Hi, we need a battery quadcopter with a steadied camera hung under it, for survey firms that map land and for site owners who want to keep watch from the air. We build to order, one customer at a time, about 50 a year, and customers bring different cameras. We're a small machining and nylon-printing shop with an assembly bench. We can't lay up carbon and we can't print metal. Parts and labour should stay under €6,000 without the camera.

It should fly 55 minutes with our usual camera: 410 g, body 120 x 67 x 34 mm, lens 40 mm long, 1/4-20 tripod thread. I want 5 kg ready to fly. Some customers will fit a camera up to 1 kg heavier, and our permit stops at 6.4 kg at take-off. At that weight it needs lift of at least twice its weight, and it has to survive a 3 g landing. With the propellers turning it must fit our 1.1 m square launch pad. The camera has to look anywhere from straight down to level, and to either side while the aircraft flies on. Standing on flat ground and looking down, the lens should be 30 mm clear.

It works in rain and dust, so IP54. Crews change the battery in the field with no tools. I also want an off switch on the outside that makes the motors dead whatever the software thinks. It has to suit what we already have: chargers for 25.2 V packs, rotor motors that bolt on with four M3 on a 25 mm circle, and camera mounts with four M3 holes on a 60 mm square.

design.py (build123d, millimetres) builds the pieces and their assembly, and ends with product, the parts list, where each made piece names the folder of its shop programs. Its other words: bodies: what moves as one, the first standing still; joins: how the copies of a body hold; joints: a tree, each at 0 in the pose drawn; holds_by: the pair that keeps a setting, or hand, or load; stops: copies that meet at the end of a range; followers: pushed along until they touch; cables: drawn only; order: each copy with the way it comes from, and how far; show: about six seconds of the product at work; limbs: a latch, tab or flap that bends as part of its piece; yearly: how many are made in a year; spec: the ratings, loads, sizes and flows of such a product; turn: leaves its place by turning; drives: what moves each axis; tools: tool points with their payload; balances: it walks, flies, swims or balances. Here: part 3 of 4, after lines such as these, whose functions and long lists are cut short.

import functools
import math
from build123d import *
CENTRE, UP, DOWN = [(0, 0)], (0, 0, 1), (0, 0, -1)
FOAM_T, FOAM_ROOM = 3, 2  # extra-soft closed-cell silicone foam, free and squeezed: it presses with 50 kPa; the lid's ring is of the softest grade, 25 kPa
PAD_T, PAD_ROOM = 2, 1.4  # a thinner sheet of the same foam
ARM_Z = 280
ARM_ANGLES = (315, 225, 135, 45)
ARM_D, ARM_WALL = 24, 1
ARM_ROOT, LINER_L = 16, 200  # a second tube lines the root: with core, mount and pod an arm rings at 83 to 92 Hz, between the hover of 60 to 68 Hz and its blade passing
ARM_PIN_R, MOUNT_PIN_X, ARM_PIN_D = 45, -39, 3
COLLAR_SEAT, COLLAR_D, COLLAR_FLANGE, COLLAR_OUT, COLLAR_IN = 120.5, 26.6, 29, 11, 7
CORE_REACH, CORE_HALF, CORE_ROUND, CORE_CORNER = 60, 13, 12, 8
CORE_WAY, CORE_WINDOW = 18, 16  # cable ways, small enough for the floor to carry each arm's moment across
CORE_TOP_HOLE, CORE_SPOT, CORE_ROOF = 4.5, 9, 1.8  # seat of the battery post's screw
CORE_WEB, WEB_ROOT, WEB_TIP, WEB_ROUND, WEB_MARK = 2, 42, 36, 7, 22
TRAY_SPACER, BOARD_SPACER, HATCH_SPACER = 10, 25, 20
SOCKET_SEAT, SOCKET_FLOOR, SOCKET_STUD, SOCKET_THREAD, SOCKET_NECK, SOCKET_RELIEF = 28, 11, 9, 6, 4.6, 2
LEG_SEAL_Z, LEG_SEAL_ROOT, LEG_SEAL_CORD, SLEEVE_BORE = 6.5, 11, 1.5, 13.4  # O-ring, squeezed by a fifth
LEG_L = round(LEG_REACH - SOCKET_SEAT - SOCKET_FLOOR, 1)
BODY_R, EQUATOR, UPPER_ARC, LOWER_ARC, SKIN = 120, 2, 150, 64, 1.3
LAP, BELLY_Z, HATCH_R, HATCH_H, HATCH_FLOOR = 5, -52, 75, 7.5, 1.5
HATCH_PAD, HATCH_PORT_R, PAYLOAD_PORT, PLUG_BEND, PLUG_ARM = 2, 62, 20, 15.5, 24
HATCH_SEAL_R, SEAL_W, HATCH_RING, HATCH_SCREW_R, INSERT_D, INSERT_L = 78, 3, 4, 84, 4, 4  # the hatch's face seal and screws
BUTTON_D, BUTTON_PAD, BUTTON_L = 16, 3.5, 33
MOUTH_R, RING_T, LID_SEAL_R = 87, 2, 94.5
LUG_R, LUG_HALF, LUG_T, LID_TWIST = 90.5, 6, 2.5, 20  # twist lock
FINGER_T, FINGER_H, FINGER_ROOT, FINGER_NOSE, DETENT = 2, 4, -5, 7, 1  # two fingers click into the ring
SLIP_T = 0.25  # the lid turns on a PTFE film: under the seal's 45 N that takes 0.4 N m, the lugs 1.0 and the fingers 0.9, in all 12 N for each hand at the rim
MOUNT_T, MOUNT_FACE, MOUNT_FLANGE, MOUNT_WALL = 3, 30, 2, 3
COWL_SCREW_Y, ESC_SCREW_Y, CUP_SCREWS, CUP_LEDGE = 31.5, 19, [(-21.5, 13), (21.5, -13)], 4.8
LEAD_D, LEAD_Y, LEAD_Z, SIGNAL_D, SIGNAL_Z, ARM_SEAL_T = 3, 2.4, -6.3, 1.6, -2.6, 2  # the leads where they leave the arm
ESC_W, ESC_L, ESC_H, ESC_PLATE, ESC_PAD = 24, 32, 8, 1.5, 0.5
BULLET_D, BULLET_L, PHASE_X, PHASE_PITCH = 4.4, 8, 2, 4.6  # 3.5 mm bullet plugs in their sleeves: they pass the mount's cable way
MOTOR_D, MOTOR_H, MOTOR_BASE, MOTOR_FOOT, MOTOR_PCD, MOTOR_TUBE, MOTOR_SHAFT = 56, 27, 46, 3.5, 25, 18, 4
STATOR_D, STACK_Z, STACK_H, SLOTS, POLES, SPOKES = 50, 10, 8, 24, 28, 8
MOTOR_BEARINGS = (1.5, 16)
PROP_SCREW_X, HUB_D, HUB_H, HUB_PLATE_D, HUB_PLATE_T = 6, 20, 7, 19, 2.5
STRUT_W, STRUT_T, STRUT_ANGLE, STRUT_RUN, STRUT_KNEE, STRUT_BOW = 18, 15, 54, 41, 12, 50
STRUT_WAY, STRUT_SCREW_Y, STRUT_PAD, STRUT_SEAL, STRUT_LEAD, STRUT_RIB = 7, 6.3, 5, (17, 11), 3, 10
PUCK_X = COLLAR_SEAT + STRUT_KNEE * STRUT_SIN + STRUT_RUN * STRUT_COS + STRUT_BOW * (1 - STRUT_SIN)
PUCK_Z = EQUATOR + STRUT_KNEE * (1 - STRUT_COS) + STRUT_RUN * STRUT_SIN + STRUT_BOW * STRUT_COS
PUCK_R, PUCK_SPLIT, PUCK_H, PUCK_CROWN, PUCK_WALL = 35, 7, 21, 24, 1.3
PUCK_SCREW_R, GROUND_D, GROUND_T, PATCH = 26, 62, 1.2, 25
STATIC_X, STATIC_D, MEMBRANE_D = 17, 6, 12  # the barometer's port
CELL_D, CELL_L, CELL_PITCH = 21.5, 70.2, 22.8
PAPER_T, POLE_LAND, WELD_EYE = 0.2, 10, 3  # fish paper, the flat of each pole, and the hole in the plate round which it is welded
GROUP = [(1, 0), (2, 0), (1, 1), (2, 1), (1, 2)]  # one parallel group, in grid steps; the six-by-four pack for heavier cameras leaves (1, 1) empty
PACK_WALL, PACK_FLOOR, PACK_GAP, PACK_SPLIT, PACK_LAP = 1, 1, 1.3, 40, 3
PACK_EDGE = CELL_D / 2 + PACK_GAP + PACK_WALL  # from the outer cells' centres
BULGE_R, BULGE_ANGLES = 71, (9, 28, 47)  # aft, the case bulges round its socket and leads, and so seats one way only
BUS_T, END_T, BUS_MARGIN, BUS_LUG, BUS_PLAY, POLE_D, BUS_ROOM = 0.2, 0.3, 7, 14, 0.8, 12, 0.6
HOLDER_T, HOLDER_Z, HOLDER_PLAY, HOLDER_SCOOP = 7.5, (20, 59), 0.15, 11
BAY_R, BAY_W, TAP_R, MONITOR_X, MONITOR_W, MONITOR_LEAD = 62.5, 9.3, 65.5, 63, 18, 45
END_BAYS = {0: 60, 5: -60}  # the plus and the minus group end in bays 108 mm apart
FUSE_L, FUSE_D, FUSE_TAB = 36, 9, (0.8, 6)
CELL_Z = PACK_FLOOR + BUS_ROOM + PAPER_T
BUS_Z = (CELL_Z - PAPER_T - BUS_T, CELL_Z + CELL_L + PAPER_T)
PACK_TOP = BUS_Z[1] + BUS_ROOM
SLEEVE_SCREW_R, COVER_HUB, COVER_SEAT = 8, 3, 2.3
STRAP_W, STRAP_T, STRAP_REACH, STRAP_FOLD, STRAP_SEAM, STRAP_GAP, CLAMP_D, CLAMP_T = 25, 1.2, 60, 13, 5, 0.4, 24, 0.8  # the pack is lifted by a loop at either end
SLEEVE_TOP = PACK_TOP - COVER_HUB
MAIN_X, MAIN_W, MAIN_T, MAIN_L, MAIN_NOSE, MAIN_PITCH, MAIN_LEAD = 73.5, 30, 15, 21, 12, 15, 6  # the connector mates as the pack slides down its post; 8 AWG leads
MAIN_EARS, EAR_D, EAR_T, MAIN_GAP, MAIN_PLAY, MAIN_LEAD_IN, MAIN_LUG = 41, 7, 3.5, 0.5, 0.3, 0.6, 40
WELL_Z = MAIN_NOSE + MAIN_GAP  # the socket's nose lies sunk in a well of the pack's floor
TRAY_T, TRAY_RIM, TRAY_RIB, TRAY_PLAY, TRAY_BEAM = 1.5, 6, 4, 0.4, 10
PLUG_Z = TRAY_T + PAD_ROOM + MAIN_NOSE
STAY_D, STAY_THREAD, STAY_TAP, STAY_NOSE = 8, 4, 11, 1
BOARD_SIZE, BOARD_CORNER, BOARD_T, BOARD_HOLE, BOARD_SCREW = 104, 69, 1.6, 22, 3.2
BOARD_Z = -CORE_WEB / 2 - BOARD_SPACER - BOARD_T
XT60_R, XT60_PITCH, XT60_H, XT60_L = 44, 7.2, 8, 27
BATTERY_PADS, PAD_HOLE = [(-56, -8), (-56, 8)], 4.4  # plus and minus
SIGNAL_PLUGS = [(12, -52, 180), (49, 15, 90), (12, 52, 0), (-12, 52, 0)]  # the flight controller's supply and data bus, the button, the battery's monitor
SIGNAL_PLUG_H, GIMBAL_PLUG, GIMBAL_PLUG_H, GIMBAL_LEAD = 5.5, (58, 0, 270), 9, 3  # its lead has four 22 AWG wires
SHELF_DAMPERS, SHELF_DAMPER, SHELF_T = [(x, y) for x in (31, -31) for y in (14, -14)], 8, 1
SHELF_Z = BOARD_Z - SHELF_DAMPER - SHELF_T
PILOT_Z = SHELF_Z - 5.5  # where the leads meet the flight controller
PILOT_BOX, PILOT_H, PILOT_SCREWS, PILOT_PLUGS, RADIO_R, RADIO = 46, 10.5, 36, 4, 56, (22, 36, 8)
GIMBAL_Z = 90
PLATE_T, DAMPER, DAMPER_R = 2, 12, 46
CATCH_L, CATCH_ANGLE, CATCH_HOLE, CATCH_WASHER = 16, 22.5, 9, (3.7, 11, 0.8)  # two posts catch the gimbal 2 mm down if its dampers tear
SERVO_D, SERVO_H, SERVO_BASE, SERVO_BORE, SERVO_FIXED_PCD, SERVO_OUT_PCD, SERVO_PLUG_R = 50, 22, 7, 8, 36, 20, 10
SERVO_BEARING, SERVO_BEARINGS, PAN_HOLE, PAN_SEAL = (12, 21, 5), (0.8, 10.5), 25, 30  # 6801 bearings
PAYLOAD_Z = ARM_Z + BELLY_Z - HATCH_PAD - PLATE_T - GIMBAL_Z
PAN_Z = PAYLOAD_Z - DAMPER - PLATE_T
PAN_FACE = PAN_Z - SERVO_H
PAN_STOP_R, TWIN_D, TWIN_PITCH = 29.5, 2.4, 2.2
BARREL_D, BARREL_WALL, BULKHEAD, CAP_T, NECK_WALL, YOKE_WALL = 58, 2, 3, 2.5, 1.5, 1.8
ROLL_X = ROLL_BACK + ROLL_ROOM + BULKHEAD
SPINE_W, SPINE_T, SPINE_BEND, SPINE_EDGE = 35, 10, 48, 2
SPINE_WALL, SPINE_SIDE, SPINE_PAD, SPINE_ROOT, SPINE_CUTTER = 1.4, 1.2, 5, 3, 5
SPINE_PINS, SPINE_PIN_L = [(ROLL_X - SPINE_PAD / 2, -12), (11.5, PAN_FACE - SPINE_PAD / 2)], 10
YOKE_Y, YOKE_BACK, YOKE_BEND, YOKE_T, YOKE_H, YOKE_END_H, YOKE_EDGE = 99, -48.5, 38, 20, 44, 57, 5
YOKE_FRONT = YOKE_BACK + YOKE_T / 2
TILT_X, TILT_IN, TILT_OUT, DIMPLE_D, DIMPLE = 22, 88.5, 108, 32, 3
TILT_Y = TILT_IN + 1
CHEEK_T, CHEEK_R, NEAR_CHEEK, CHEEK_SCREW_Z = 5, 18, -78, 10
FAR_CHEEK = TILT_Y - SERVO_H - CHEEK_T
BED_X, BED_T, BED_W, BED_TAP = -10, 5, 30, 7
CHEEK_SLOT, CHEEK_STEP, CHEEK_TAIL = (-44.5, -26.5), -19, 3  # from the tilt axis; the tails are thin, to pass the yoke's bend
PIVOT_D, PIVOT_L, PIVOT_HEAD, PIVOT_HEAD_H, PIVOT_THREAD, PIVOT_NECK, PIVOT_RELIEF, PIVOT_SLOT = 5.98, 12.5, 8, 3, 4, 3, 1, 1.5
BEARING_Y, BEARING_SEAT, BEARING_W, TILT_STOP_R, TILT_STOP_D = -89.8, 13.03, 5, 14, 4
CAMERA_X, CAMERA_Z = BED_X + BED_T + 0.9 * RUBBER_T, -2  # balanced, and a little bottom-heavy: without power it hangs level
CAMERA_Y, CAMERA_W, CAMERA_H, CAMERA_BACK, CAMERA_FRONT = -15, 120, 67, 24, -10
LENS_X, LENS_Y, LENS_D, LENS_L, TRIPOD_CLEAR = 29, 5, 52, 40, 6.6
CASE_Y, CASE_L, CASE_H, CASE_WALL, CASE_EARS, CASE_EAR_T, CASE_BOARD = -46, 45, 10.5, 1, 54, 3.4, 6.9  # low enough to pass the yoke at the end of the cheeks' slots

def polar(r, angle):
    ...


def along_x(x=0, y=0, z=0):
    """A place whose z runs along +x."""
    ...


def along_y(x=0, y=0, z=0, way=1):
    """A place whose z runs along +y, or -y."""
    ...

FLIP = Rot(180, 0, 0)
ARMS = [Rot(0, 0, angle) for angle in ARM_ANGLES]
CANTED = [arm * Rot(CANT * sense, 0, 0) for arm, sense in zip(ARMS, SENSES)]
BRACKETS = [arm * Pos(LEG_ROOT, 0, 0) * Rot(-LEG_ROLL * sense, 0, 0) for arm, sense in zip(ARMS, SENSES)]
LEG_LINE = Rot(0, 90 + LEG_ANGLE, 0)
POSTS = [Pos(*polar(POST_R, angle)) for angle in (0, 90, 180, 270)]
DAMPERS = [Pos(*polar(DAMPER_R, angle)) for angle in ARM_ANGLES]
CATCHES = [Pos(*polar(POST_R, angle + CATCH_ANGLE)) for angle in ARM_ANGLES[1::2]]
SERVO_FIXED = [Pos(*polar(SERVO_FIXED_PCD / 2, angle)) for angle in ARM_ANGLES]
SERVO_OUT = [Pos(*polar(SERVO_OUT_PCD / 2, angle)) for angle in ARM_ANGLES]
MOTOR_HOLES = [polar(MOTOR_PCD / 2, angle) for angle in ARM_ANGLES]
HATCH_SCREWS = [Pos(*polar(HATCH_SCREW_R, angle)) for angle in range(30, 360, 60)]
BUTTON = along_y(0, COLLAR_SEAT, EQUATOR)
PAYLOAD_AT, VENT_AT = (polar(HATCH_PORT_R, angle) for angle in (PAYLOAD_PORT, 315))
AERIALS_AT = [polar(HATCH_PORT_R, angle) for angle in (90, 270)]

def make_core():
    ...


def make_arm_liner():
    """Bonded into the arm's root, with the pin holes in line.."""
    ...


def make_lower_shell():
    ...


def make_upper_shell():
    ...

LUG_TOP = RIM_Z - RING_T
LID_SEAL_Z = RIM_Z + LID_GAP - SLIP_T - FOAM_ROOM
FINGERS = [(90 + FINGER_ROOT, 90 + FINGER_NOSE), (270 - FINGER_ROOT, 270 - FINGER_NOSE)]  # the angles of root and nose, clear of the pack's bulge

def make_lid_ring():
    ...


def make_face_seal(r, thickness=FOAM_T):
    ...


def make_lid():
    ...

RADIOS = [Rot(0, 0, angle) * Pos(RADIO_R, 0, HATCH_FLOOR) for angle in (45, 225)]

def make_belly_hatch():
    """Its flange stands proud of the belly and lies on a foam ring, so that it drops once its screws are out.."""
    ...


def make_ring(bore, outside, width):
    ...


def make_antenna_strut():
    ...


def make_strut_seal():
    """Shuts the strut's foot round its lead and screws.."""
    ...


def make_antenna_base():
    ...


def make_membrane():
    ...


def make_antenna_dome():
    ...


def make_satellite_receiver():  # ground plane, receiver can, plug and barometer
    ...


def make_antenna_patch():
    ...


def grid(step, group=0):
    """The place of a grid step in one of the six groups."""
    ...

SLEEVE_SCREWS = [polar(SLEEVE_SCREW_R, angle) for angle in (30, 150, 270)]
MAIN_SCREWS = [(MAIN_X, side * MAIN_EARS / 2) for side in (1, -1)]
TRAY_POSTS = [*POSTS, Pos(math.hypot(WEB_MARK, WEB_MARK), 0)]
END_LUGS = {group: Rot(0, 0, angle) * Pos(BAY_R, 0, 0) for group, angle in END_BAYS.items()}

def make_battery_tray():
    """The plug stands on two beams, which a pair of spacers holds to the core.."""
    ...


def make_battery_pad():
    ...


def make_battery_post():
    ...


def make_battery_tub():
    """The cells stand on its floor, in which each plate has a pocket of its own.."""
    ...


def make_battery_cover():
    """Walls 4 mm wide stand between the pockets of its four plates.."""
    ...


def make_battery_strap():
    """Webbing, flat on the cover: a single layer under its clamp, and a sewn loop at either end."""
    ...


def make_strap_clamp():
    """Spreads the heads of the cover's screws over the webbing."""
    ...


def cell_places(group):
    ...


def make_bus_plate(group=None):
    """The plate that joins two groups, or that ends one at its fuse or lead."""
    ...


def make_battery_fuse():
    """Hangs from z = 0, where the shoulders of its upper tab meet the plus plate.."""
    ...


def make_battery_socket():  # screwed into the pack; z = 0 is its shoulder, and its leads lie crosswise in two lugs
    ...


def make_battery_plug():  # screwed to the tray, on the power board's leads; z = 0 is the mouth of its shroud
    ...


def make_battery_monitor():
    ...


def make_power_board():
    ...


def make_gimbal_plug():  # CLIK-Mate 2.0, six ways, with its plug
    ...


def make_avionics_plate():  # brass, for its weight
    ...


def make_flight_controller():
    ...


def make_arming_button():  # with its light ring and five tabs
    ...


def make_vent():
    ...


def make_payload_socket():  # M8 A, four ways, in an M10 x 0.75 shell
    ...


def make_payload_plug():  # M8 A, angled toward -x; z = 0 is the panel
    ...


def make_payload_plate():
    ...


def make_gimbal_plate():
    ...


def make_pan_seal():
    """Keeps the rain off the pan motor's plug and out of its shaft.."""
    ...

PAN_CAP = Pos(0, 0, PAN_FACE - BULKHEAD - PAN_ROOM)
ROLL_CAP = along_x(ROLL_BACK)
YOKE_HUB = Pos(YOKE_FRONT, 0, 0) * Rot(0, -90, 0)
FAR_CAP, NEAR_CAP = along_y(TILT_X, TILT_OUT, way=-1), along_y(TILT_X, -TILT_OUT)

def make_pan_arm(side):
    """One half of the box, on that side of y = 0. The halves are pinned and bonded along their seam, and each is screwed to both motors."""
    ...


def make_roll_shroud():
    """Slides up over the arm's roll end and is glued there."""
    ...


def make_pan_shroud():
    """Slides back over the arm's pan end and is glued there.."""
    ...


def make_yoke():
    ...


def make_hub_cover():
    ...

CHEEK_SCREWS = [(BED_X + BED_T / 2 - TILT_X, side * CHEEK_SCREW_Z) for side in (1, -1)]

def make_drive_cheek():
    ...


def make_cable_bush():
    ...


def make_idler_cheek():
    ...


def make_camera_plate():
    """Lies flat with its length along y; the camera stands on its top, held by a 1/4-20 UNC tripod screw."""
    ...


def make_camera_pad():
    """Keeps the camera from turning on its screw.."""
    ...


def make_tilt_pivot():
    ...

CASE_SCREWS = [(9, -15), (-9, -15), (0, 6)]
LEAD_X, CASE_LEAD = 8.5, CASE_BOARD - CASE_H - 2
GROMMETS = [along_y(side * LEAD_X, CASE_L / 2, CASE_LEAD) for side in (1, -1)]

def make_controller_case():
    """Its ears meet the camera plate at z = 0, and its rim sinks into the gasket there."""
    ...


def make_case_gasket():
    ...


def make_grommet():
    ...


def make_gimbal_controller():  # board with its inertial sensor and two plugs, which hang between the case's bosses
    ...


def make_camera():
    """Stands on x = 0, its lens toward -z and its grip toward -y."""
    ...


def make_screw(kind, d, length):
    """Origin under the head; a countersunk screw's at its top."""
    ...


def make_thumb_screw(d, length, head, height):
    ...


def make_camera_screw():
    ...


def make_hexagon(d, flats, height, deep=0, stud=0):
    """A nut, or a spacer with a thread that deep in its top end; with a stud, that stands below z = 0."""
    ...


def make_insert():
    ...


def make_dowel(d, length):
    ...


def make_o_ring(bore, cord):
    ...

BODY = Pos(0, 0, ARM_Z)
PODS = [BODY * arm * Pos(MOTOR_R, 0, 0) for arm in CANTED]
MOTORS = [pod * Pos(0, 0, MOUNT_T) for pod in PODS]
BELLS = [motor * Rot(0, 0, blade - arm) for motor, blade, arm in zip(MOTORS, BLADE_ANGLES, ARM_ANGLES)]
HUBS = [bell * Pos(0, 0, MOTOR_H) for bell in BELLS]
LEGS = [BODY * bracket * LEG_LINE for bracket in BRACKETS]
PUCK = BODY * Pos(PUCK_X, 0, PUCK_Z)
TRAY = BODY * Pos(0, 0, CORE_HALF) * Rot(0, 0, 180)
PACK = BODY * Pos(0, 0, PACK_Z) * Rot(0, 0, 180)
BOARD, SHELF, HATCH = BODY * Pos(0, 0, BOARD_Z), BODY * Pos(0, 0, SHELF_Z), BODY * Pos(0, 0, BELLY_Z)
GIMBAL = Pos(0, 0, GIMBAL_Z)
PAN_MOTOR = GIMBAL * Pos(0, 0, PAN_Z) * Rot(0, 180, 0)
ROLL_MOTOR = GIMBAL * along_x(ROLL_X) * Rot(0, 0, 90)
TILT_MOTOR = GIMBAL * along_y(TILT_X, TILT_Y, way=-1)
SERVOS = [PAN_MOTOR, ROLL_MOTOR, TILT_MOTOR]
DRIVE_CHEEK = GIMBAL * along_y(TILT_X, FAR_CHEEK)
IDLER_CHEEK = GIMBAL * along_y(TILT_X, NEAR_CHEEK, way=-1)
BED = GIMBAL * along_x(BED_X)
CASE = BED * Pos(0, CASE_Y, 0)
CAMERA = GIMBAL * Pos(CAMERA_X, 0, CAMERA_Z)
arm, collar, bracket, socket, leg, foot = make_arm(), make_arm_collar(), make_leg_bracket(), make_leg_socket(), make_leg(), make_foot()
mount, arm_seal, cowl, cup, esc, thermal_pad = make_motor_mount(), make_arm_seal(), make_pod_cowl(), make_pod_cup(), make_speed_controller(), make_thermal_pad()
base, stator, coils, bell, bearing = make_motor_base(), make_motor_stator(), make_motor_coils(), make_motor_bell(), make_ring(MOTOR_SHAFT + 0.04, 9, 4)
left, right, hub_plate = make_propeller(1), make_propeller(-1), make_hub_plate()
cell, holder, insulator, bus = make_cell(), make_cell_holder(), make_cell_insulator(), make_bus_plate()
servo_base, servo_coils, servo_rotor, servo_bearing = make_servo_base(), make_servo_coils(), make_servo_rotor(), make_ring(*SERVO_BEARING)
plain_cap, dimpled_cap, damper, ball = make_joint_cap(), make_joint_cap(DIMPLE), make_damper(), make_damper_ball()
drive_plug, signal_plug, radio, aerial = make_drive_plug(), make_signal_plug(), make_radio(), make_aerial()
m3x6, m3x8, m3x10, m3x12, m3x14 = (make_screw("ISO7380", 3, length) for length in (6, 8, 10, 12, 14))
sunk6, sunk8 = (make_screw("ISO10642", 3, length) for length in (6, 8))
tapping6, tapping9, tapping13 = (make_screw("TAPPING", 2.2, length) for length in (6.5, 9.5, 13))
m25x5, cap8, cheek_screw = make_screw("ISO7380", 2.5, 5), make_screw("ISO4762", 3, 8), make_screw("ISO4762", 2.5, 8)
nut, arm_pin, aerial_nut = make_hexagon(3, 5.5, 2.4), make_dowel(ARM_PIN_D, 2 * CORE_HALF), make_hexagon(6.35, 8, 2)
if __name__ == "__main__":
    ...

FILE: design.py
    tray_spacer, board_spacer, hatch_spacer = make_hexagon(3, 5.5, TRAY_SPACER), make_hexagon(3, 5.5, BOARD_SPACER, 6, 6), make_hexagon(3, 5.5, HATCH_SPACER, 6, 6)
    liner, spine_pin = make_arm_liner(), make_dowel(ARM_PIN_D, SPINE_PIN_L)
    mount_pin, insert, grommet = make_dowel(ARM_PIN_D, ARM_D), make_insert(), make_grommet()
    catch, catch_washer = make_hexagon(3, 5.5, CATCH_L), make_ring(*CATCH_WASHER)
    leg_seal, sides = make_o_ring(LEG_SEAL_ROOT, LEG_SEAL_CORD), (1, -1)

    assembly = Compound(children=[
        BODY * make_lower_shell(),  # Lower shell-1
        BODY * make_upper_shell(),  # Upper shell-1
        BODY * make_lid_ring(),  # Lid ring-1
        BODY * Pos(0, 0, LID_SEAL_Z) * make_face_seal(LID_SEAL_R),  # Lid seal-1
        BODY * Pos(0, 0, LID_SEAL_Z + FOAM_ROOM) * make_face_seal(LID_SEAL_R, SLIP_T),  # Seal film-1
        BODY * make_lid(),  # Lid-1
        BODY * Rot(0, 0, 45) * make_core(),  # Core-1
        *[BODY * CANTED[k] * Pos(ARM_ROOT, 0, 0) * arm for k in (0, 3)],  # Orange arm
        *[BODY * CANTED[k] * Pos(ARM_ROOT, 0, 0) * arm for k in (1, 2)],  # Black arm
        *[BODY * place * Pos(ARM_ROOT, 0, 0) * liner for place in CANTED],  # Arm liner
        *[BODY * place * Pos(ARM_PIN_R, 0, -CORE_HALF) * arm_pin for place in CANTED],  # Arm pin
        *[pod * along_y(MOUNT_PIN_X, -ARM_D / 2) * mount_pin for pod in PODS],  # Mount pin
        *[BODY * place * along_x(COLLAR_SEAT) * collar for place in ARMS],  # Arm collar
        *[BODY * place * bracket for place in BRACKETS],  # Leg bracket
        *[place * Pos(0, 0, SOCKET_SEAT) * socket for place in LEGS],  # Leg socket
        *[place * Pos(0, 0, SOCKET_SEAT + LEG_SEAL_Z) * leg_seal for place in LEGS],  # Leg seal
        *[place * Pos(0, 0, SOCKET_SEAT + SOCKET_FLOOR) * leg for place in LEGS],  # Leg
        *[place * Pos(0, 0, SOCKET_SEAT + SOCKET_FLOOR + LEG_L) * FLIP * foot for place in LEGS],  # Foot
        *[pod * mount for pod in PODS],  # Motor mount
        *[pod * along_x(-MOUNT_FACE) * Rot(0, 0, 90) * arm_seal for pod in PODS],  # Arm seal
        *[pod * cowl for pod in PODS],  # Pod cowl
        *[pod * cup for pod in PODS],  # Pod cup
        *[pod * Pos(0, 0, -ESC_PAD) * thermal_pad for pod in PODS],  # Thermal pad
        *[pod * Pos(0, 0, -ESC_PAD) * esc for pod in PODS],  # Speed controller
        *[motor * base for motor in MOTORS],  # Motor base
        *[motor * stator for motor in MOTORS],  # Motor stator
        *[motor * coils for motor in MOTORS],  # Motor coils
        *[motor * Pos(0, 0, z) * bearing for motor in MOTORS for z in MOTOR_BEARINGS],  # Motor bearing
        *[place * bell for place in BELLS],  # Motor bell
        *[HUBS[k] * left for k in (0, 2)],  # Anticlockwise propeller
        *[HUBS[k] * right for k in (1, 3)],  # Clockwise propeller
        *[hub * Pos(0, 0, HUB_H) * hub_plate for hub in HUBS],  # Hub plate
        *[hub * Pos(side * PROP_SCREW_X, 0, HUB_H + HUB_PLATE_T) * m3x14 for hub in HUBS for side in sides],  # Propeller screw
        *[pod * Pos(*at) * FLIP * sunk6 for pod in PODS for at in MOTOR_HOLES],  # Motor screw
        *[pod * Pos(0, side * ESC_SCREW_Y, -ESC_PAD - ESC_PLATE) * FLIP * m25x5 for pod in PODS for side in sides],  # Controller screw
        *[pod * Pos(0, side * COWL_SCREW_Y, 0) * FLIP * tapping9 for pod in PODS for side in sides],  # Cowl screw
        *[pod * Pos(*at, -CUP_LEDGE) * FLIP * cap8 for pod in PODS for at in CUP_SCREWS],  # Cup screw
        BODY * along_x(COLLAR_SEAT - FOAM_ROOM, 0, EQUATOR) * Rot(0, 0, 90) * make_strut_seal(),  # Strut seal-1
        BODY * make_antenna_strut(),  # Antenna strut-1
        PUCK * make_antenna_base(),  # Antenna base-1
        PUCK * Pos(STATIC_X, 0, 2) * make_membrane(),  # Static port-1
        PUCK * make_antenna_dome(),  # Antenna dome-1
        PUCK * Pos(0, 0, PUCK_SPLIT) * make_satellite_receiver(),  # Satellite receiver-1
        PUCK * Pos(0, 0, PUCK_SPLIT + GROUND_T) * make_antenna_patch(),  # Antenna patch-1
        *[BODY * along_x(COLLAR_SEAT - STRUT_PAD, side * STRUT_SCREW_Y, EQUATOR) * FLIP * tapping9 for side in sides],  # Strut screw
        *[PUCK * Pos(0, side * STRUT_SCREW_Y, 2) * tapping6 for side in sides],  # Base screw
        *[PUCK * Pos(*polar(PUCK_SCREW_R, angle), PUCK_SPLIT / 2) * FLIP * tapping9 for angle in ARM_ANGLES],  # Dome screw
        *[TRAY * post * Pos(0, 0, CORE_WEB / 2 - CORE_HALF) * tray_spacer for post in TRAY_POSTS],  # Tray spacer
        TRAY * TRAY_POSTS[-1] * Pos(0, 0, -CORE_WEB / 2 - CORE_HALF) * FLIP * m3x6,  # Web screw-1
        *[BODY * post * Pos(0, 0, -CORE_WEB / 2) * FLIP * board_spacer for post in POSTS],  # Board spacer
        *[BOARD * post * FLIP * hatch_spacer for post in POSTS],  # Hatch spacer
        TRAY * make_battery_tray(),  # Battery tray-1
        *[TRAY * post * Pos(0, 0, TRAY_T) * sunk8 for post in TRAY_POSTS],  # Tray screw
        TRAY * Pos(0, 0, TRAY_T) * make_battery_pad(),  # Battery pad-1
        TRAY * make_battery_post(),  # Battery post-1
        TRAY * Pos(0, 0, -CORE_ROOF) * FLIP * make_screw("ISO7380", STAY_THREAD, 8),  # Post screw-1
        TRAY * Pos(MAIN_X, 0, PLUG_Z) * make_battery_plug(),  # Battery plug-1
        *[TRAY * Pos(*at, TRAY_T) * sunk8 for at in MAIN_SCREWS],  # Plug screw
        PACK * Pos(MAIN_X, 0, WELL_Z) * make_battery_socket(),  # Battery socket-1
        *[PACK * Pos(*at, WELL_Z + EAR_T) * tapping9 for at in MAIN_SCREWS],  # Socket screw
        PACK * make_battery_tub(),  # Battery tub-1
        PACK * make_battery_cover(),  # Battery cover-1
        PACK * Pos(0, 0, PACK_TOP + PACK_FLOOR) * make_battery_strap(),  # Battery strap-1
        PACK * Pos(0, 0, PACK_TOP + PACK_FLOOR + STRAP_T) * make_strap_clamp(),  # Strap clamp-1
        *[PACK * Pos(0, 0, z) * holder for z in HOLDER_Z],  # Cell holder
        *[PACK * place * Pos(0, 0, CELL_Z + group % 2 * CELL_L) * Rot(180 * (group % 2), 0, 0) * cell for group in range(6) for place in cell_places(group)],  # Cell
        *[PACK * Pos(0, 0, z) * insulator for z in (CELL_Z - PAPER_T, CELL_Z + CELL_L)],  # Cell insulator
        *[PACK * Pos(0, 0, BUS_Z[group % 2]) * Rot(0, 0, 60 * group) * bus for group in range(5)],  # Bus plate
        PACK * Pos(0, 0, BUS_Z[1]) * make_bus_plate(0),  # Plus plate-1
        PACK * Pos(0, 0, BUS_Z[1]) * make_bus_plate(5),  # Minus plate-1
        PACK * END_LUGS[0] * Pos(0, 0, BUS_Z[1]) * make_battery_fuse(),  # Battery fuse-1
        PACK * Pos(MONITOR_X, 0, HOLDER_Z[0]) * make_battery_monitor(),  # Battery monitor-1
        *[PACK * Pos(*at, PACK_TOP + PACK_FLOOR + STRAP_T + CLAMP_T) * tapping13 for at in SLEEVE_SCREWS],  # Cover screw
        PACK * Pos(0, 0, SLEEVE_TOP + COVER_SEAT) * make_thumb_screw(STAY_THREAD, 8, 16, 9.5),  # Battery screw-1

        BOARD * make_power_board(),  # Power board-1
        *[BOARD * place * Pos(XT60_R, 0) * drive_plug for place in ARMS],  # Drive plug
        *[BOARD * Pos(x, y) * Rot(0, 0, turn) * signal_plug for x, y, turn in SIGNAL_PLUGS],  # Signal plug
        BOARD * Pos(*GIMBAL_PLUG[:2]) * Rot(0, 0, GIMBAL_PLUG[2]) * make_gimbal_plug(),  # Gimbal plug-1
        *[BOARD * Pos(*at) * ball for at in SHELF_DAMPERS],  # Avionics damper
        SHELF * make_avionics_plate(),  # Avionics plate-1
        SHELF * make_flight_controller(),  # Flight controller-1
        *[SHELF * Pos(x * PILOT_SCREWS / 2, y * PILOT_SCREWS / 2, SHELF_T) * m25x5 for x in sides for y in sides],  # Flight controller screw
        HATCH * RADIOS[0] * radio,  # Telemetry radio-1
        HATCH * RADIOS[1] * radio,  # Control receiver-1
        HATCH * make_belly_hatch(),  # Belly hatch-1
        HATCH * Pos(0, 0, FOAM_ROOM - FOAM_T) * make_face_seal(HATCH_SEAL_R),  # Hatch seal-1
        *[HATCH * at * FLIP * insert for at in HATCH_SCREWS],  # Hatch insert
        *[HATCH * at * Pos(0, 0, -HATCH_PAD) * FLIP * m3x6 for at in HATCH_SCREWS],  # Hatch screw
        HATCH * Pos(*PAYLOAD_AT) * make_payload_socket(),  # Payload socket-1
        HATCH * Pos(*PAYLOAD_AT, HATCH_FLOOR) * make_hexagon(10, 12, 2.5),  # Socket nut-1
        HATCH * Pos(*PAYLOAD_AT) * Rot(0, 0, PAYLOAD_PORT) * make_payload_plug(),  # Payload plug-1
        *[HATCH * Pos(*at) * aerial for at in AERIALS_AT],  # Aerial
        *[HATCH * Pos(*at, HATCH_FLOOR) * aerial_nut for at in AERIALS_AT],  # Aerial nut
        BODY * BUTTON * make_arming_button(),  # Arming button-1
        BODY * BUTTON * Pos(0, 0, -BUTTON_PAD) * FLIP * make_hexagon(BUTTON_D, 18, 3),  # Button nut-1
        HATCH * Pos(*VENT_AT) * make_vent(),  # Vent-1
        HATCH * Pos(*VENT_AT, HATCH_FLOOR) * make_hexagon(8, 11, 2.5),  # Vent nut-1
        GIMBAL * Pos(0, 0, PAYLOAD_Z) * make_payload_plate(),  # Payload plate-1
        *[GIMBAL * post * Pos(0, 0, PAYLOAD_Z) * FLIP * m3x12 for post in POSTS],  # Payload screw
        *[GIMBAL * at * Pos(0, 0, PAYLOAD_Z) * damper for at in DAMPERS],  # Gimbal damper
        *[GIMBAL * at * Pos(0, 0, PAYLOAD_Z + PLATE_T) * m3x6 for at in DAMPERS],  # Upper damper screw
        *[GIMBAL * at * Pos(0, 0, PAN_Z) * FLIP * m3x6 for at in DAMPERS],  # Lower damper screw
        *[GIMBAL * at * Pos(0, 0, PAYLOAD_Z - CATCH_L) * catch for at in CATCHES],  # Catch post
        *[GIMBAL * at * Pos(0, 0, PAYLOAD_Z - CATCH_L) * FLIP * catch_washer for at in CATCHES],  # Catch washer
        *[GIMBAL * at * Pos(0, 0, PAYLOAD_Z + PLATE_T) * m3x8 for at in CATCHES],  # Upper catch screw
        *[GIMBAL * at * Pos(0, 0, PAYLOAD_Z - CATCH_L - CATCH_WASHER[2]) * FLIP * m3x6 for at in CATCHES],  # Lower catch screw
        GIMBAL * Pos(0, 0, PAN_Z) * make_gimbal_plate(),  # Gimbal plate-1
        GIMBAL * Pos(0, 0, PAN_Z + PLATE_T) * make_pan_seal(),  # Pan seal-1
        GIMBAL * Pos(PAN_STOP_R, 0, PAN_Z) * FLIP * make_hexagon(3, 5.5, 10, 6, 6),  # Pan stop-1
        GIMBAL * Pos(PAN_STOP_R, 0, PAN_Z + PLATE_T) * nut,  # Pan stop nut-1
        *[servo * servo_base for servo in SERVOS],  # Gimbal motor base
        *[servo * servo_coils for servo in SERVOS],  # Gimbal motor coils
        *[servo * Pos(0, 0, z) * servo_bearing for servo in SERVOS for z in SERVO_BEARINGS],  # Gimbal motor bearing
        *[servo * servo_rotor for servo in SERVOS],  # Gimbal motor rotor
        *[PAN_MOTOR * at * Pos(0, 0, -PLATE_T) * FLIP * m3x6 for at in SERVO_FIXED],  # Pan motor screw
        *[PAN_MOTOR * at * Pos(0, 0, SERVO_H + SPINE_PAD) * m3x10 for at in SERVO_OUT],  # Pan rotor screw
        *[ROLL_MOTOR * at * Pos(0, 0, -SPINE_PAD) * FLIP * m3x10 for at in SERVO_FIXED],  # Roll motor screw
        *[ROLL_MOTOR * at * Pos(0, 0, SERVO_H + BULKHEAD) * m3x8 for at in SERVO_OUT],  # Rotor screw
        *[TILT_MOTOR * at * Pos(0, 0, -BULKHEAD) * FLIP * m3x8 for at in SERVO_FIXED],  # Base motor screw
        *[TILT_MOTOR * at * Pos(0, 0, SERVO_H + CHEEK_T) * m3x10 for at in SERVO_OUT],  # Tilt rotor screw
        GIMBAL * make_pan_arm(-1),  # Pan arm-1
        GIMBAL * make_pan_arm(1),  # Far pan arm-1
        *[GIMBAL * along_y(x, -SPINE_PIN_L / 2, z) * spine_pin for x, z in SPINE_PINS],  # Pan arm pin
        GIMBAL * make_pan_shroud(),  # Pan shroud-1
        GIMBAL * make_roll_shroud(),  # Roll shroud-1
        GIMBAL * make_yoke(),  # Yoke-1
        *[GIMBAL * place * plain_cap for place in (PAN_CAP, ROLL_CAP)],  # Joint cap
        GIMBAL * YOKE_HUB * make_hub_cover(),  # Hub cover-1
        *[GIMBAL * place * dimpled_cap for place in (FAR_CAP, NEAR_CAP)],  # Tilt cap
        GIMBAL * along_y(TILT_X, BEARING_Y, way=-1) * make_ring(9.2, 13, BEARING_W),  # Tilt bearing outer ring-1
        GIMBAL * along_y(TILT_X, BEARING_Y, way=-1) * make_ring(6, 8.2, BEARING_W),  # Tilt bearing inner ring-1
        IDLER_CHEEK * Pos(0, 0, CHEEK_T) * make_tilt_pivot(),  # Tilt pivot-1
        IDLER_CHEEK * Pos(TILT_STOP_R, 0, 0) * make_dowel(TILT_STOP_D, 14),  # Tilt stop-1
        DRIVE_CHEEK * make_drive_cheek(),  # Drive cheek-1
        DRIVE_CHEEK * make_cable_bush(),  # Cable bush-1
        IDLER_CHEEK * make_idler_cheek(),  # Idler cheek-1
        *[DRIVE_CHEEK * Pos(*at, CHEEK_TAIL) * cheek_screw for at in CHEEK_SCREWS],  # Drive cheek screw
        *[IDLER_CHEEK * Pos(*at, CHEEK_TAIL) * cheek_screw for at in CHEEK_SCREWS],  # Idler cheek screw
        BED * make_camera_plate(),  # Camera plate-1
        BED * Pos(0, 0, BED_T) * make_camera_pad(),  # Camera pad-1
        BED * Pos(-CAMERA_Z, LENS_Y, 0) * FLIP * make_camera_screw(),  # Camera screw-1
        CAMERA * make_camera(),  # Camera-1
        CASE * make_controller_case(),  # Controller case-1
        CASE * Pos(0, 0, -PAD_T) * make_case_gasket(),  # Case gasket-1
        *[CASE * at * grommet for at in GROMMETS],  # Case grommet
        CASE * Pos(0, 0, CASE_BOARD - CASE_H) * make_gimbal_controller(),  # Gimbal controller-1
        *[CASE * Pos(*at, CASE_BOARD - CASE_H + 1.2) * tapping6 for at in CASE_SCREWS],  # Board screw
        *[CASE * Pos(0, side * CASE_EARS / 2, -CASE_EAR_T) * FLIP * m3x8 for side in sides],  # Case screw
    ])


# ---- Product

def copies(name, *numbers):
    """Names of copies: those numbered, or with one count, the first so many."""
    return [f"{name}-{n}" for n in (range(1, numbers[0] + 1) if len(numbers) == 1 else numbers)]


def of_arm(name, k, each=1):
    return [f"{name}-{k * each + n + 1}" for n in range(each)]


def point(place, *xyz):
    return [round(v, 3) for v in (place * Pos(*xyz)).position] if xyz else [round(v, 3) for v in place.position]


def heading(place, *xyz):
    return [round(v, 5) for v in (place * Pos(*xyz)).position - place.position]


def made(folder, material, finish, **more):
    return {"folder": folder, "material": material, "finish": finish, **more}


def bought(name, material, finish, grams, *threads, **more):
    return {"bought": name, "material": material, "finish": finish, "grams": grams, **({"threads": list(threads)} if threads else {}), **more}


def standard(name, finish):
    return {"bought": name, "finish": finish}


def thread(d, pitch, start, end, male=False):
    return {"male": male, "d": d, "pitch": pitch, "from": list(start), "to": list(end)}


def upright(d, pitch, places, z0, z1, male=False):
    return [thread(d, pitch, (x, y, z0), (x, y, z1), male) for x, y in places]


def spacer(length, stud=True):
    ends = [*upright(3, 0.5, CENTRE, length, length - 6), *upright(3, 0.5, CENTRE, 0, -6, True)] if stud else upright(3, 0.5, CENTRE, 0, length)
    return bought(f"hexagon standoff M3 x {length}, {'male' if stud else 'female'}-female, 5.5 across flats, aluminium",
                  "aluminium 6061", "aluminium", round(length / 16, 1), *ends)


def put(names, way, travel, place=Location()):
    return {"put": [names] if isinstance(names, str) else names, "from": heading(place, *way), "travel": travel}


def cable(d, colour, *runs):
    """A lead along runs of (body, place, corner, corner, ...); each corner is bent to three diameters' radius."""
    corners = [(body, Vector(point(place, *xyz))) for body, place, *path in runs for xyz in path]
    ways = [(b - a).normalized() for (_, a), (_, b) in zip(corners, corners[1:])]
    through = [(*corners[0], ways[0])]
    for (body, at), before, after in zip(corners[1:], ways, ways[1:]):
        back = 3.2 * d * math.tan(math.radians(before.get_angle(after)) / 2)
        through += [(body, at - before * back, before), (body, at + after * back, after)] if back > 0.05 else [(body, at, after)]
    through.append((*corners[-1], ways[-1]))
    return {"d": d, "finish": f"{colour} rubber", "through": [[body, [round(v, 2) for v in at], [round(v, 4) for v in way]] for body, at, way in through]}


ARM_NAMES = ["Orange arm-1", "Black arm-1", "Black arm-2", "Orange arm-2"]
PROPELLERS = ["Anticlockwise propeller-1", "Clockwise propeller-1", "Anticlockwise propeller-2", "Clockwise propeller-2"]
ROTORS = [f"rotor {k + 1}" for k in range(4)]
MOTOR = "brushless outrunner motor 5008, 340 KV, 25.2 V, 35 A, 800 W, shaft 4"
SERVO = "brushless gimbal motor 4310, hollow shaft on 6801 bearings, with encoder and driver, 12 to 30 V, 6 W at 0.2 N m, 12 W at 0.4 N m peak, IP54"
MAIN_PLUG = "blind-mate battery connector with screw flanges, 150 A, two poles and four signal pins, keyed, 30 N to mate and part"
TUBE = "carbon fibre tube 24 x 22, high modulus (150 GPa), painted, cut to length and cross-drilled"
RECEIVER = "GNSS receiver board with compass, barometer and patch antenna, 5 V 0.5 W"
GLOSS, MATT, ANODISED = "#26262c paint", "#1c1c1f plastic", "black anodised"
flat = lambda places: [tuple(place.position)[:2] for place in places]
unit = lambda k: [*of_arm("Gimbal motor base", k), *of_arm("Gimbal motor coils", k), *of_arm("Gimbal motor bearing", k, 2), *of_arm("Gimbal motor rotor", k)]
BOARD_PLUGS = [*copies("Drive plug", 4), *copies("Signal plug", len(SIGNAL_PLUGS)), "Gimbal plug-1"]
CELLS = [of_arm("Cell", group, len(GROUP)) for group in range(6)]
SPINE, SHROUDS = ["Pan arm-1", "Far pan arm-1"], ["Pan shroud-1", "Roll shroud-1"]


def arm_leads(k):
    """Plus, minus and signal from the body through one arm to its speed controller, and that controller's three phases."""
    arm, pod, inlet, bullet = BODY * ARMS[k], PODS[k], -MOUNT_FACE - MOUNT_WALL - 40, -ESC_W / 2 - BULLET_L
    plug, over, cups = BOARD_Z - XT60_H / 2, BOARD_Z + BOARD_T + 5, XT60_R + XT60_L
    leads = []
    for side, colour in ((-1, "red"), (1, "black")):  # from the plug round the board's edge, and over the board into the core
        y, window = side * XT60_PITCH / 2, polar(CORE_WINDOW / 2 - LEAD_D + 0.6, side * 22.5)
        leads.append(cable(LEAD_D, colour, ("frame", arm, (cups, y, plug), (cups + 11, y, plug), (cups + 11, side * 27, over), (48, side * 7, over),
                                            (22, y, over), (*window, over), (*window, 0), (ARM_PIN_R - 15, y, 0), (2 * ARM_PIN_R, y, 0)),
                           ("frame", pod, (inlet, side * LEAD_Y, LEAD_Z), (bullet, side * LEAD_Y, LEAD_Z))))
    fore, way = (math.copysign(1, v) for v in polar(1, ARM_ANGLES[k]))
    x, shelf, socket = 2.5 * fore, SHELF_Z + SHELF_T + 4, PILOT_BOX / 2 + PILOT_PLUGS
    leads.append(cable(SIGNAL_D, "white", ("frame", BODY, (x, way * socket, PILOT_Z), (x, way * (socket + 5.5), PILOT_Z), (x, way * (socket + 5.5), shelf),
                                           (x, way * 2.5, shelf), (x, way * 2.5, 4.5)),
                       ("frame", arm, (25, 3, 4.5), (2 * ARM_PIN_R, 3, 4.5)), ("frame", pod, (inlet, 0, SIGNAL_Z), (bullet, 0, SIGNAL_Z))))
    foot, rise = -ESC_PAD - ESC_H - BULLET_L, PHASE_X + 19.5
    return leads + [cable(LEAD_D, "black", ("frame", pod, (PHASE_X, y, foot), (PHASE_X, y, foot - 10), (rise, y, foot - 10), (rise, y, MOUNT_T + STACK_Z - 3.5)))
                    for y in (-PHASE_PITCH, 0, PHASE_PITCH)]


def twin(*runs):
    """A supply pair and a data pair, side by side."""
    return [cable(1.3, colour, *[(body, Pos(shift, shift, shift) * place, *path) for body, place, *path in runs])
            for shift, colour in ((0.4, "black"), (-0.4, "grey"))]


def gimbal_leads():
    """From the payload plug to each motor and to the controller, and from that to the camera."""
    top, between, low, rear = ARM_Z + BELLY_Z - PLUG_BEND - GIMBAL_Z, PAN_Z + PLATE_T + 7, PAN_FACE - SPINE_PAD - 2, ROLL_X - SPINE_PAD - 2
    port, gland = GIMBAL * Rot(0, 0, PAYLOAD_PORT), HATCH_PORT_R - PLUG_ARM
    shift, lead, back, plug = (ROLL_X + SERVO_H + BULKHEAD + YOKE_FRONT - YOKE_WALL) / 2, BED_X + CASE_LEAD, CASE_Y + 18, SERVO_PLUG_R
    knee = Vector(ROLL_X - SPINE_T / 2 + SPINE_BEND, PAN_FACE - SPINE_T / 2 - SPINE_BEND)
    spine = [knee + Vector(polar(SPINE_BEND, angle)) for angle in (105, 135, 165)]

    def down(y):
        return [("frame", port, (gland + 0.6, y / 2, top + 0.7), (gland - 4, y / 2, top + 0.7), (gland - 13, y, between)),
                ("frame", GIMBAL, (0, y, between), (0, y, PAN_Z - 2)),
                ("pan", GIMBAL, (0, y, PAN_FACE + 2), (0, y, low), *[(at.X, y, at.Y) for at in spine], (rear, y, knee.Y - 10))]

    def across(y, z):
        bow = [(YOKE_BACK + YOKE_BEND - u, YOKE_Y - YOKE_BEND + v, z) for u, v in (polar(YOKE_BEND - 1, angle) for angle in (5, 30, 55, 80))]
        return [("pan", GIMBAL, (rear, y, 0), (ROLL_X + 2, y, 0)), ("roll", GIMBAL, (ROLL_X + SERVO_H - 8, 0, z), (shift, 0, z), (shift, 30, z), *bow)]

    return [
        *twin(("frame", port, (gland + 0.6, 0, top - 0.9), (gland - 4, 0, top - 0.9), (gland - 13, 0, between - 2.5)),
              ("frame", GIMBAL, (0, plug, between - 2.5), (0, plug, PAN_Z + 1.4))),
        *twin(*down(0), ("pan", GIMBAL, (rear, 0, plug), (ROLL_X - 1.4, 0, plug))),
        *twin(*down(TWIN_PITCH), *across(TWIN_PITCH, 2.2), ("roll", GIMBAL, (TILT_X - 24, YOKE_Y + 1, 3), (TILT_X - 11, YOKE_Y + 2, plug),
                                              (TILT_X, YOKE_Y + 2, plug), (TILT_X, TILT_Y + 1.4, plug))),
        *twin(*down(-TWIN_PITCH), *across(-TWIN_PITCH, -1), ("roll", GIMBAL, (TILT_X, YOKE_Y + 1, 0), (TILT_X, TILT_Y - 2, 0)),
              ("tilt", GIMBAL, (TILT_X, FAR_CHEEK + 4, 0), (TILT_X, FAR_CHEEK - 9, 0), (lead, FAR_CHEEK - 9, 0),
               (lead, 36, 0), (lead, 16, LEAD_X), (lead, back, LEAD_X))),
        *twin(("tilt", GIMBAL, (lead, back, -LEAD_X), (lead, 16, -LEAD_X), (lead, 36, -4), (lead, FAR_CHEEK - 8.5, -4),
               (16, FAR_CHEEK - 8.5, -4), (16, CAMERA_Y + CAMERA_W / 2, -4))),
    ]


def battery_leads():
    """Inside the pack from the fuse, the minus plate and the monitor to its socket; in the body from the plug to the power board; and the monitor's taps."""
    foot, board, bend, leads = CORE_HALF + PLUG_Z - MAIN_L, BOARD_Z + BOARD_T, 10.6, []
    for group, side, colour, (x, y) in zip(END_BAYS, (1, -1), ("red", "black"), BATTERY_PADS):
        pin, bay = side * MAIN_PITCH / 2, polar(BAY_R, END_BAYS[group])
        end = [(*bay, MAIN_LUG + 12), (*bay, BUS_Z[1])] if group else [(*polar(BAY_R + FUSE_TAB[0] / 2, END_BAYS[group]), MAIN_LUG)]
        leads.append(cable(MAIN_LEAD, colour, ("frame", PACK, (MAIN_X, pin + side * 4, MAIN_LUG), (MAIN_X, pin + side * 17, MAIN_LUG), (*polar(BULGE_R + 9, side * 45), MAIN_LUG), *end)))
        leads.append(cable(MAIN_LEAD, colour, ("frame", BODY, (-MAIN_X, -pin, foot), (-MAIN_X, -pin, foot - bend), (x, y, board + bend), (x, y, board))))
    x, y, _ = SIGNAL_PLUGS[3]
    leads.append(cable(2.2, "white", ("frame", PACK, (MONITOR_X + 2, 0, MONITOR_LEAD), (MAIN_X, 0, MONITOR_LEAD), (MAIN_X, 0, WELL_Z + MAIN_L))))
    leads.append(cable(2.2, "white", ("frame", BODY, (-MAIN_X, 0, foot), (-MAIN_X, 0, -39), (-70, 40, -39), (-40, 58, -39),
                                      (x, y, BOARD_Z - SIGNAL_PLUG_H - 7.5), (x, y, BOARD_Z - SIGNAL_PLUG_H))))
    gap = PACK_EDGE - PACK_WALL - 0.4
    wall = [Vector(grid(step, group)) + Vector(polar(gap, 60 * group + lean)) for group in range(6) for step, lean in zip(GROUP[-2:], (15, 45))]
    for group, end, lane in ((0, 1, 2), (1, 0, 1), (2, 1, 0), (3, 0, 0), (4, 1, 1), (5, 1, 2), (5, 0, 3)):  # round the cells and along a notch to each plate
        way, z = 1 if group < 3 else -1, HOLDER_Z[1] - 3.5 - 1.3 * lane
        corners = wall[:2 * group + 1] if way > 0 else wall[:2 * group:-1]
        notch = (wall[2 * group] + wall[2 * group + 1]) / 2
        leads.append(cable(1, "yellow", ("frame", PACK, (MONITOR_X + 0.6, way * 6, z), (wall[0].X, way * 11, z), *[(at.X, at.Y, z) for at in [*corners, notch]],
                                         (*polar(TAP_R + 0.2, 30 + 60 * group), BUS_Z[1] if end else BUS_Z[0] + BUS_T))))
    return leads


def body_leads():
    """The leads to the hatch are long enough to lay it beside the opening."""
    side, plugs, knee = PILOT_BOX / 2 + PILOT_PLUGS, BOARD_Z - SIGNAL_PLUG_H, (COLLAR_SEAT + STRUT_KNEE * math.tan(math.radians(STRUT_ANGLE / 2)), 0, EQUATOR)
    supply, bus, button, _ = (at[:2] for at in SIGNAL_PLUGS)
    leads = [cable(STRUT_LEAD, "black", ("frame", BODY, (PUCK_X, 0, PUCK_Z + PUCK_SPLIT - 3),
                                         (PUCK_X, 0, PUCK_Z - STRUT_BOW * math.tan(math.radians(45 - STRUT_ANGLE / 2))), knee,
                                         (98, 0, EQUATOR), (80, -12, PILOT_Z + 1), (45, -7.5, PILOT_Z + 1), (side, -7.5, PILOT_Z + 1))),
             cable(2.2, "white", ("frame", BODY, (*supply, plugs), (*supply, PILOT_Z + 1), (supply[0], -side, PILOT_Z + 1))),
             cable(2.2, "white", ("frame", BODY, (*bus, plugs), (*bus, PILOT_Z + 1), (side + 8, 9, PILOT_Z + 1), (side, 9, PILOT_Z + 1))),
             cable(2.2, "grey", ("frame", BODY, (*button, plugs), (*button, PILOT_Z + 1.5), (button[0], 72, PILOT_Z + 1.5), (0, 72, EQUATOR), (0, COLLAR_SEAT - BUTTON_L, EQUATOR)))]
    x, y, _ = GIMBAL_PLUG
    leads.append(cable(GIMBAL_LEAD, "black", ("frame", BODY, (x, y, BOARD_Z - GIMBAL_PLUG_H), (x, y, BELLY_Z + 5.5), (60, -20, BELLY_Z + 5.5),
                                              (72, -16, 0), (76, 20, 0), (*PAYLOAD_AT, -18), (*PAYLOAD_AT, BELLY_Z + 15))))
    for turn, radio in zip((0, 180), RADIOS):
        place, low = BODY * Rot(0, 0, turn), BELLY_Z + 7
        leads.append(cable(1.2, "brown", ("frame", place, (0, HATCH_PORT_R, low), (0, HATCH_PORT_R, low + 7.5)),
                           ("frame", HATCH * radio, (4, 12, RADIO[2] + 5), (4, 12, RADIO[2]))))
        leads += twin(("frame", HATCH * radio, (-6, RADIO[1] / 2, 5.5), (-6, RADIO[1] / 2 + 9, 5.5)),
                      ("frame", place, (-15, 51, low), (-45, 48, low), (-60, 25, low), (-48, 12, PILOT_Z - 1.5), (-side, 12, PILOT_Z - 1.5)))
    return leads


def finger(n):
    """One of the lid's two spring fingers, which bends inward about its root."""
    root, nose = FINGERS[n]
    way, foot = math.copysign(1, nose - root), LUG_TOP - LUG_T
    (x1, y), (x0, _) = polar(MOUTH_R - 0.6 - FINGER_T / 2, root), polar(MOUTH_R, nose + 2.2 * way)
    y0, y1 = sorted((way * (MOUTH_R - 6), way * (MOUTH_R + 2)))
    return {"name": f"finger {n + 1}", "of": "Lid-1", "box": [[round(x0, 2), y0, foot - 1], [round(x1, 2), y1, foot + FINGER_H + 0.4]],
            "at": point(BODY, x1, y, foot), "axis": [0, 0, way], "range": [0, 4]}


def arm_steps(k):
    return [put(of_arm("Leg bracket", k), (-1, 0, 0), 30, ARMS[k]),
            {"group": f"socket {k + 1}", "steps": [{"put": of_arm("Leg socket", k)}, put(of_arm("Leg seal", k), DOWN, 20, LEGS[k])]},
            put(f"@socket {k + 1}", UP, 40, LEGS[k]),
            {"group": f"arm {k + 1}", "steps": [{"put": [ARM_NAMES[k]]}, put(of_arm("Arm liner", k), (-1, 0, 0), LINER_L + 5, ARMS[k])]},
            put(f"@arm {k + 1}", (1, 0, 0), 130, ARMS[k])]


def pod_steps(k):
    pod, each = PODS[k], lambda name, count=1: of_arm(name, k, count)
    return [put(each("Motor mount"), (1, 0, 0), 30, pod), put(each("Mount pin"), (0, 1, 0), 30, pod), put(each("Arm seal"), (1, 0, 0), 10, pod),
            put([*each("Motor base"), *each("Motor stator"), *each("Motor coils"), *each("Motor bearing", 2), *each("Motor bell")], UP, 20, pod),
            put(each("Motor screw", 4), DOWN, 15, pod),
            put(each("Thermal pad"), DOWN, 15, pod), put(each("Speed controller"), DOWN, 20, pod), put(each("Controller screw", 2), DOWN, 15, pod),
            put(each("Pod cowl"), UP, 40, pod), put(each("Cowl screw", 2), DOWN, 15, pod),
            put(each("Pod cup"), DOWN, 30, pod), put(each("Cup screw", 2), DOWN, 40, pod)]


product = {
    "name": "Survey quadcopter with camera gimbal",
    "yearly": 50,
    "pieces": {
        "Lower shell": made("lower_shell", "PA12", GLOSS),
        "Upper shell": made("upper_shell", "PA12", GLOSS),
        "Lid ring": made("lid_ring", "PA12", MATT),
        "Lid seal": made("lid_seal", "foam", "dark grey foam"),
        "Seal film": made("seal_film", "PTFE", "white plastic"),
        "Lid": made("lid", "PA12", "#55555f paint"),
        "Belly hatch": made("belly_hatch", "PA12", MATT),
        "Hatch seal": made("hatch_seal", "foam", "dark grey foam"),
        "Core": made("core", "titanium grade 2", "titanium"),
        "Arm collar": made("arm_collar", "aluminium 6061-T6", ANODISED),
        "Leg bracket": made("leg_bracket", "aluminium 6061-T6", ANODISED,
                            threads=[thread(SOCKET_THREAD, 1, point(LEG_LINE, 0, 0, SOCKET_SEAT), point(LEG_LINE, 0, 0, SOCKET_SEAT - SOCKET_STUD - 2))]),
        "Leg socket": made("leg_socket", "aluminium 7075-T6", ANODISED, threads=upright(SOCKET_THREAD, 1, CENTRE, -SOCKET_RELIEF, -SOCKET_STUD, True)),
        "Leg": made("leg", "aluminium 7075-T6", GLOSS),
        "Foot": made("foot", "rubber EPDM", "black rubber"),
        "Motor mount": made("motor_mount", "aluminium 6061-T6", ANODISED),
        "Arm seal": made("arm_seal", "rubber EPDM", "black rubber"),
        "Pod cowl": made("pod_cowl", "PA12", MATT),
        "Pod cup": made("pod_cup", "PA12", "#ff3327 paint"),
        "Thermal pad": made("thermal_pad", "silicone", "grey silicone"),
        "Hub plate": made("hub_plate", "aluminium 6061-T6", ANODISED),
        "Strut seal": made("strut_seal", "foam", "dark grey foam"),
        "Antenna strut": made("antenna_strut", "PA12", MATT),
        "Antenna base": made("antenna_base", "PA12", MATT),
        "Antenna dome": made("antenna_dome", "PA12", "#45464f paint"),
        "Battery tray": made("battery_tray", "PA12", MATT),
        "Battery pad": made("battery_pad", "foam", "dark grey foam"),
        "Battery post": made("battery_post", "aluminium 6061-T6", "aluminium"),
        "Battery tub": made("battery_tub", "PA12", MATT),
        "Battery cover": made("battery_cover", "PA12", MATT),
        "Battery strap": bought("polyamide webbing 25 x 1.2, sewn to a loop at both ends, with hot-cut holes", "polyamide", "black plastic", 5),
        "Strap clamp": made("strap_clamp", "aluminium 6061-T6", ANODISED),
        "Cell holder": made("cell_holder", "PA12", MATT),
        "Cell insulator": made("cell_insulator", "card", "grey card"),
        "Bus plate": made("bus_plate", "copper", "copper"),
        "Plus plate": made("plus_plate", "copper", "copper"),
        "Minus plate": made("minus_plate", "copper", "copper"),
        "Power board": made("power_board", "FR4", "green"),
        "Avionics plate": made("avionics_plate", "brass C260", "brass"),
        "Payload plate": made("payload_plate", "aluminium 6061-T6", ANODISED),
        "Gimbal plate": made("gimbal_plate", "aluminium 6061-T6", ANODISED),
        "Pan seal": made("pan_seal", "rubber EPDM", "black rubber"),
        "Pan arm": made("pan_arm", "aluminium 6061-T6", ANODISED),
        "Far pan arm": made("far_pan_arm", "aluminium 6061-T6", ANODISED),
        "Pan shroud": made("pan_shroud", "PA12", MATT),
        "Roll shroud": made("roll_shroud", "PA12", MATT),
        "Hub cover": made("hub_cover", "PA12", MATT),
        "Yoke": made("yoke", "PA12", MATT),
        "Joint cap": made("joint_cap", "PA12", MATT),
        "Tilt cap": made("tilt_cap", "PA12", MATT),
        "Drive cheek": made("drive_cheek", "aluminium 6061-T6", ANODISED),
        "Idler cheek": made("idler_cheek", "aluminium 6061-T6", ANODISED, threads=upright(PIVOT_THREAD, 0.7, CENTRE, CHEEK_T, 0)),
        "Camera plate": made("camera_plate", "aluminium 6061-T6", ANODISED),
        "Camera pad": made("camera_pad", "rubber EPDM", "black rubber"),
        "Tilt pivot": made("tilt_pivot", "stainless steel 303", "stainless steel", threads=upright(PIVOT_THREAD, 0.7, CENTRE, -PIVOT_RELIEF, -CHEEK_T, True)),
        "Controller case": made("controller_case", "PA12", MATT),
        "Case gasket": made("case_gasket", "foam", "dark grey foam"),
        "Orange arm": bought(TUBE, "carbon fibre", "#ff5a26 paint", 36),
        "Black arm": bought(TUBE, "carbon fibre", GLOSS, 36),
        "Arm liner": bought("carbon fibre tube 21.8 x 19.8, telescoping in 24 x 22, high modulus (150 GPa), cut to length and cross-drilled", "carbon fibre", MATT, 21),
        "Motor base": bought(MOTOR, "aluminium 7075", ANODISED, 16, *upright(3, 0.5, MOTOR_HOLES, 0, MOTOR_FOOT)),
        "Motor stator": bought(MOTOR, "silicon steel", "dark grey steel", 40),
        "Motor coils": bought(MOTOR, "copper", "copper", 30),
        "Motor bearing": bought(MOTOR, "bearing steel", "steel", 1),
        "Motor bell": bought(MOTOR, "aluminium and steel", ANODISED, 47, *upright(3, 0.5, [(PROP_SCREW_X, 0), (-PROP_SCREW_X, 0)], MOTOR_H, MOTOR_H - 5)),
        "Anticlockwise propeller": bought("carbon propeller 18 x 6 inch, anticlockwise", "carbon fibre", "#5a5b64 plastic", 25),
        "Clockwise propeller": bought("carbon propeller 18 x 6 inch, clockwise", "carbon fibre", "#5a5b64 plastic", 25),
        "Speed controller": bought("brushless speed controller 25.2 V, 40 A, sensorless, with bullet sockets, coated to IP55", "FR4 and aluminium", "dark green plastic", 24),
        "Satellite receiver": bought(RECEIVER, "FR4", "green plastic", 12),
        "Antenna patch": bought(RECEIVER, "ceramic", "#efe6c8 plastic", 10),
        "Static port": bought("self-adhesive membrane vent, 12 mm, IP67", "polyester", "white plastic", 0.1),
        "Cell": bought("lithium-ion cell 21700, 3.6 V, 6 Ah, 60 A, 13 milliohm, flat top", "nickel steel can with filling", "#c8372d plastic", 75),
        "Battery fuse": bought("battery fuse 150 A, 32 V, with solder tabs", "tinned copper and ceramic", "white plastic", 7),
        "Battery monitor": bought("battery protection and balancing board for 6 lithium cells in series, with thermistors, isolated data bus and keep-on contact",
                                  "FR4", "green plastic", 5),
        "Battery socket": bought(MAIN_PLUG + ", socket", "PA6 and brass", "black plastic", 17),
        "Battery plug": bought(MAIN_PLUG + ", plug", "PA6 and brass", "black plastic", 15,
                               *upright(3, 0.5, [(0, y) for _, y in MAIN_SCREWS], EAR_T - MAIN_L, -MAIN_L)),
        "Drive plug": bought("XT60 board socket with its plug, 60 A", "PA6 and brass", "yellow plastic", 8),
        "Signal plug": bought("JST-GH board socket with its plug, 6 ways", "PA6", "white plastic", 0.5),
        "Gimbal plug": bought("CLIK-Mate 2.0 board socket with its plug, 6 ways, 3 A each", "PA6", "white plastic", 1.5),
        "Flight controller": bought("flight controller with gyroscopes and accelerometers, 5 V 2.5 W", "aluminium and FR4", "#d8621c paint", 32,
                                    *upright(2.5, 0.45, [(x * PILOT_SCREWS / 2, y * PILOT_SCREWS / 2) for x in (1, -1) for y in (1, -1)], 0, -6)),
        "Telemetry radio": bought("telemetry radio module 868 MHz, 5 V 1 W", "aluminium and FR4", "grey plastic", 12),
        "Control receiver": bought("radio control receiver 2.4 GHz, 5 V 0.5 W", "ABS and FR4", "blue plastic", 8),
        "Aerial": bought("stub antenna with SMA bulkhead and O-ring", "rubber and brass", "black plastic", 5, *upright(6.35, 0.706, CENTRE, 0, 7, True)),

        "Aerial nut": bought("SMA panel nut 1/4-36", "brass", "brass", 0.4, *upright(6.35, 0.706, CENTRE, 0, 2)),
        "Arming button": bought("panel push button 16 mm, latching, changeover, gold contacts, flush, 3 A, lit 24 V, IP65", "stainless steel 304",
                                "stainless steel", 16, *upright(BUTTON_D, 1, CENTRE, 0, -15, True)),
        "Button nut": bought("panel nut M16 x 1", "brass", "nickel", 2.4, *upright(BUTTON_D, 1, CENTRE, 0, 3)),
        "Vent": bought("membrane vent M8 x 0.75, IP67", "PA6", "black plastic", 0.8, *upright(8, 0.75, CENTRE, 0, 6, True)),
        "Vent nut": bought("panel nut M8 x 0.75", "PA6", "black plastic", 0.2, *upright(8, 0.75, CENTRE, 0, 2.5)),
        "Payload socket": bought("circular connector M8 A, 4 pins, panel, front mount, 30 V, 3 A, IP67", "brass, nickel plated", "nickel", 6.3,
                                 *upright(10, 0.75, CENTRE, 0, 12, True), *upright(8, 1, CENTRE, -3, 4)),
        "Socket nut": bought("panel nut M10 x 0.75", "brass", "nickel", 1, *upright(10, 0.75, CENTRE, 0, 2.5)),
        "Payload plug": bought("circular cable plug M8 A, 4 pins, angled, 30 V, 3 A, IP67", "PA66 and brass", "black plastic", 6,
                               *upright(8, 1, CENTRE, -3, 3.5, True)),
        "Cable bush": bought("rubber sleeve grommet for an 8 mm hole, 6 mm bore", "rubber", "black rubber", 0.2),
        "Case grommet": bought("rubber grommet for a 4 mm hole, 4 x 2.5, 1 mm panel", "rubber", "black rubber", 0.1, flexible=True),
        "Hatch insert": standard(f"INSERT M3x{INSERT_L}", "brass"),
        "Leg seal": standard(f"ORING {LEG_SEAL_ROOT}x{LEG_SEAL_CORD}", "black rubber"),
        "Avionics damper": bought("hollow damping ball 12 x 8 for 5 mm holes, 30 Shore A", "silicone", "blue silicone", 0.4),
        "Gimbal damper": bought("vibration mount 12 x 12 M3, two tapped holes", "silicone and steel", "black silicone", 2.5,
                                *upright(3, 0.5, CENTRE, 0, -5), *upright(3, 0.5, CENTRE, -DAMPER, 5 - DAMPER)),
        "Tray spacer": spacer(TRAY_SPACER, False),
        "Board spacer": spacer(BOARD_SPACER),
        "Hatch spacer": spacer(HATCH_SPACER),
        "Pan stop": spacer(10),
        "Catch post": spacer(CATCH_L, False),
        "Catch washer": bought("large washer ISO7093 M3.5, 11 x 0.8", "stainless steel 304", "blackened stainless steel", 0.5),
        "Gimbal motor base": bought(SERVO, "aluminium", ANODISED, 20, *upright(3, 0.5, flat(SERVO_FIXED), 0, 6)),
        "Gimbal motor coils": bought(SERVO, "copper on silicon steel", "copper", 36),
        "Gimbal motor bearing": bought(SERVO, "bearing steel", "steel", 6),
        "Gimbal motor rotor": bought(SERVO, "aluminium and steel", ANODISED, 26, *upright(3, 0.5, flat(SERVO_OUT), SERVO_H, SERVO_H - 5.6)),
        "Gimbal controller": bought("gimbal controller board with inertial sensor and camera supply, coated, 12 to 30 V 1 W", "FR4", "green plastic", 6),
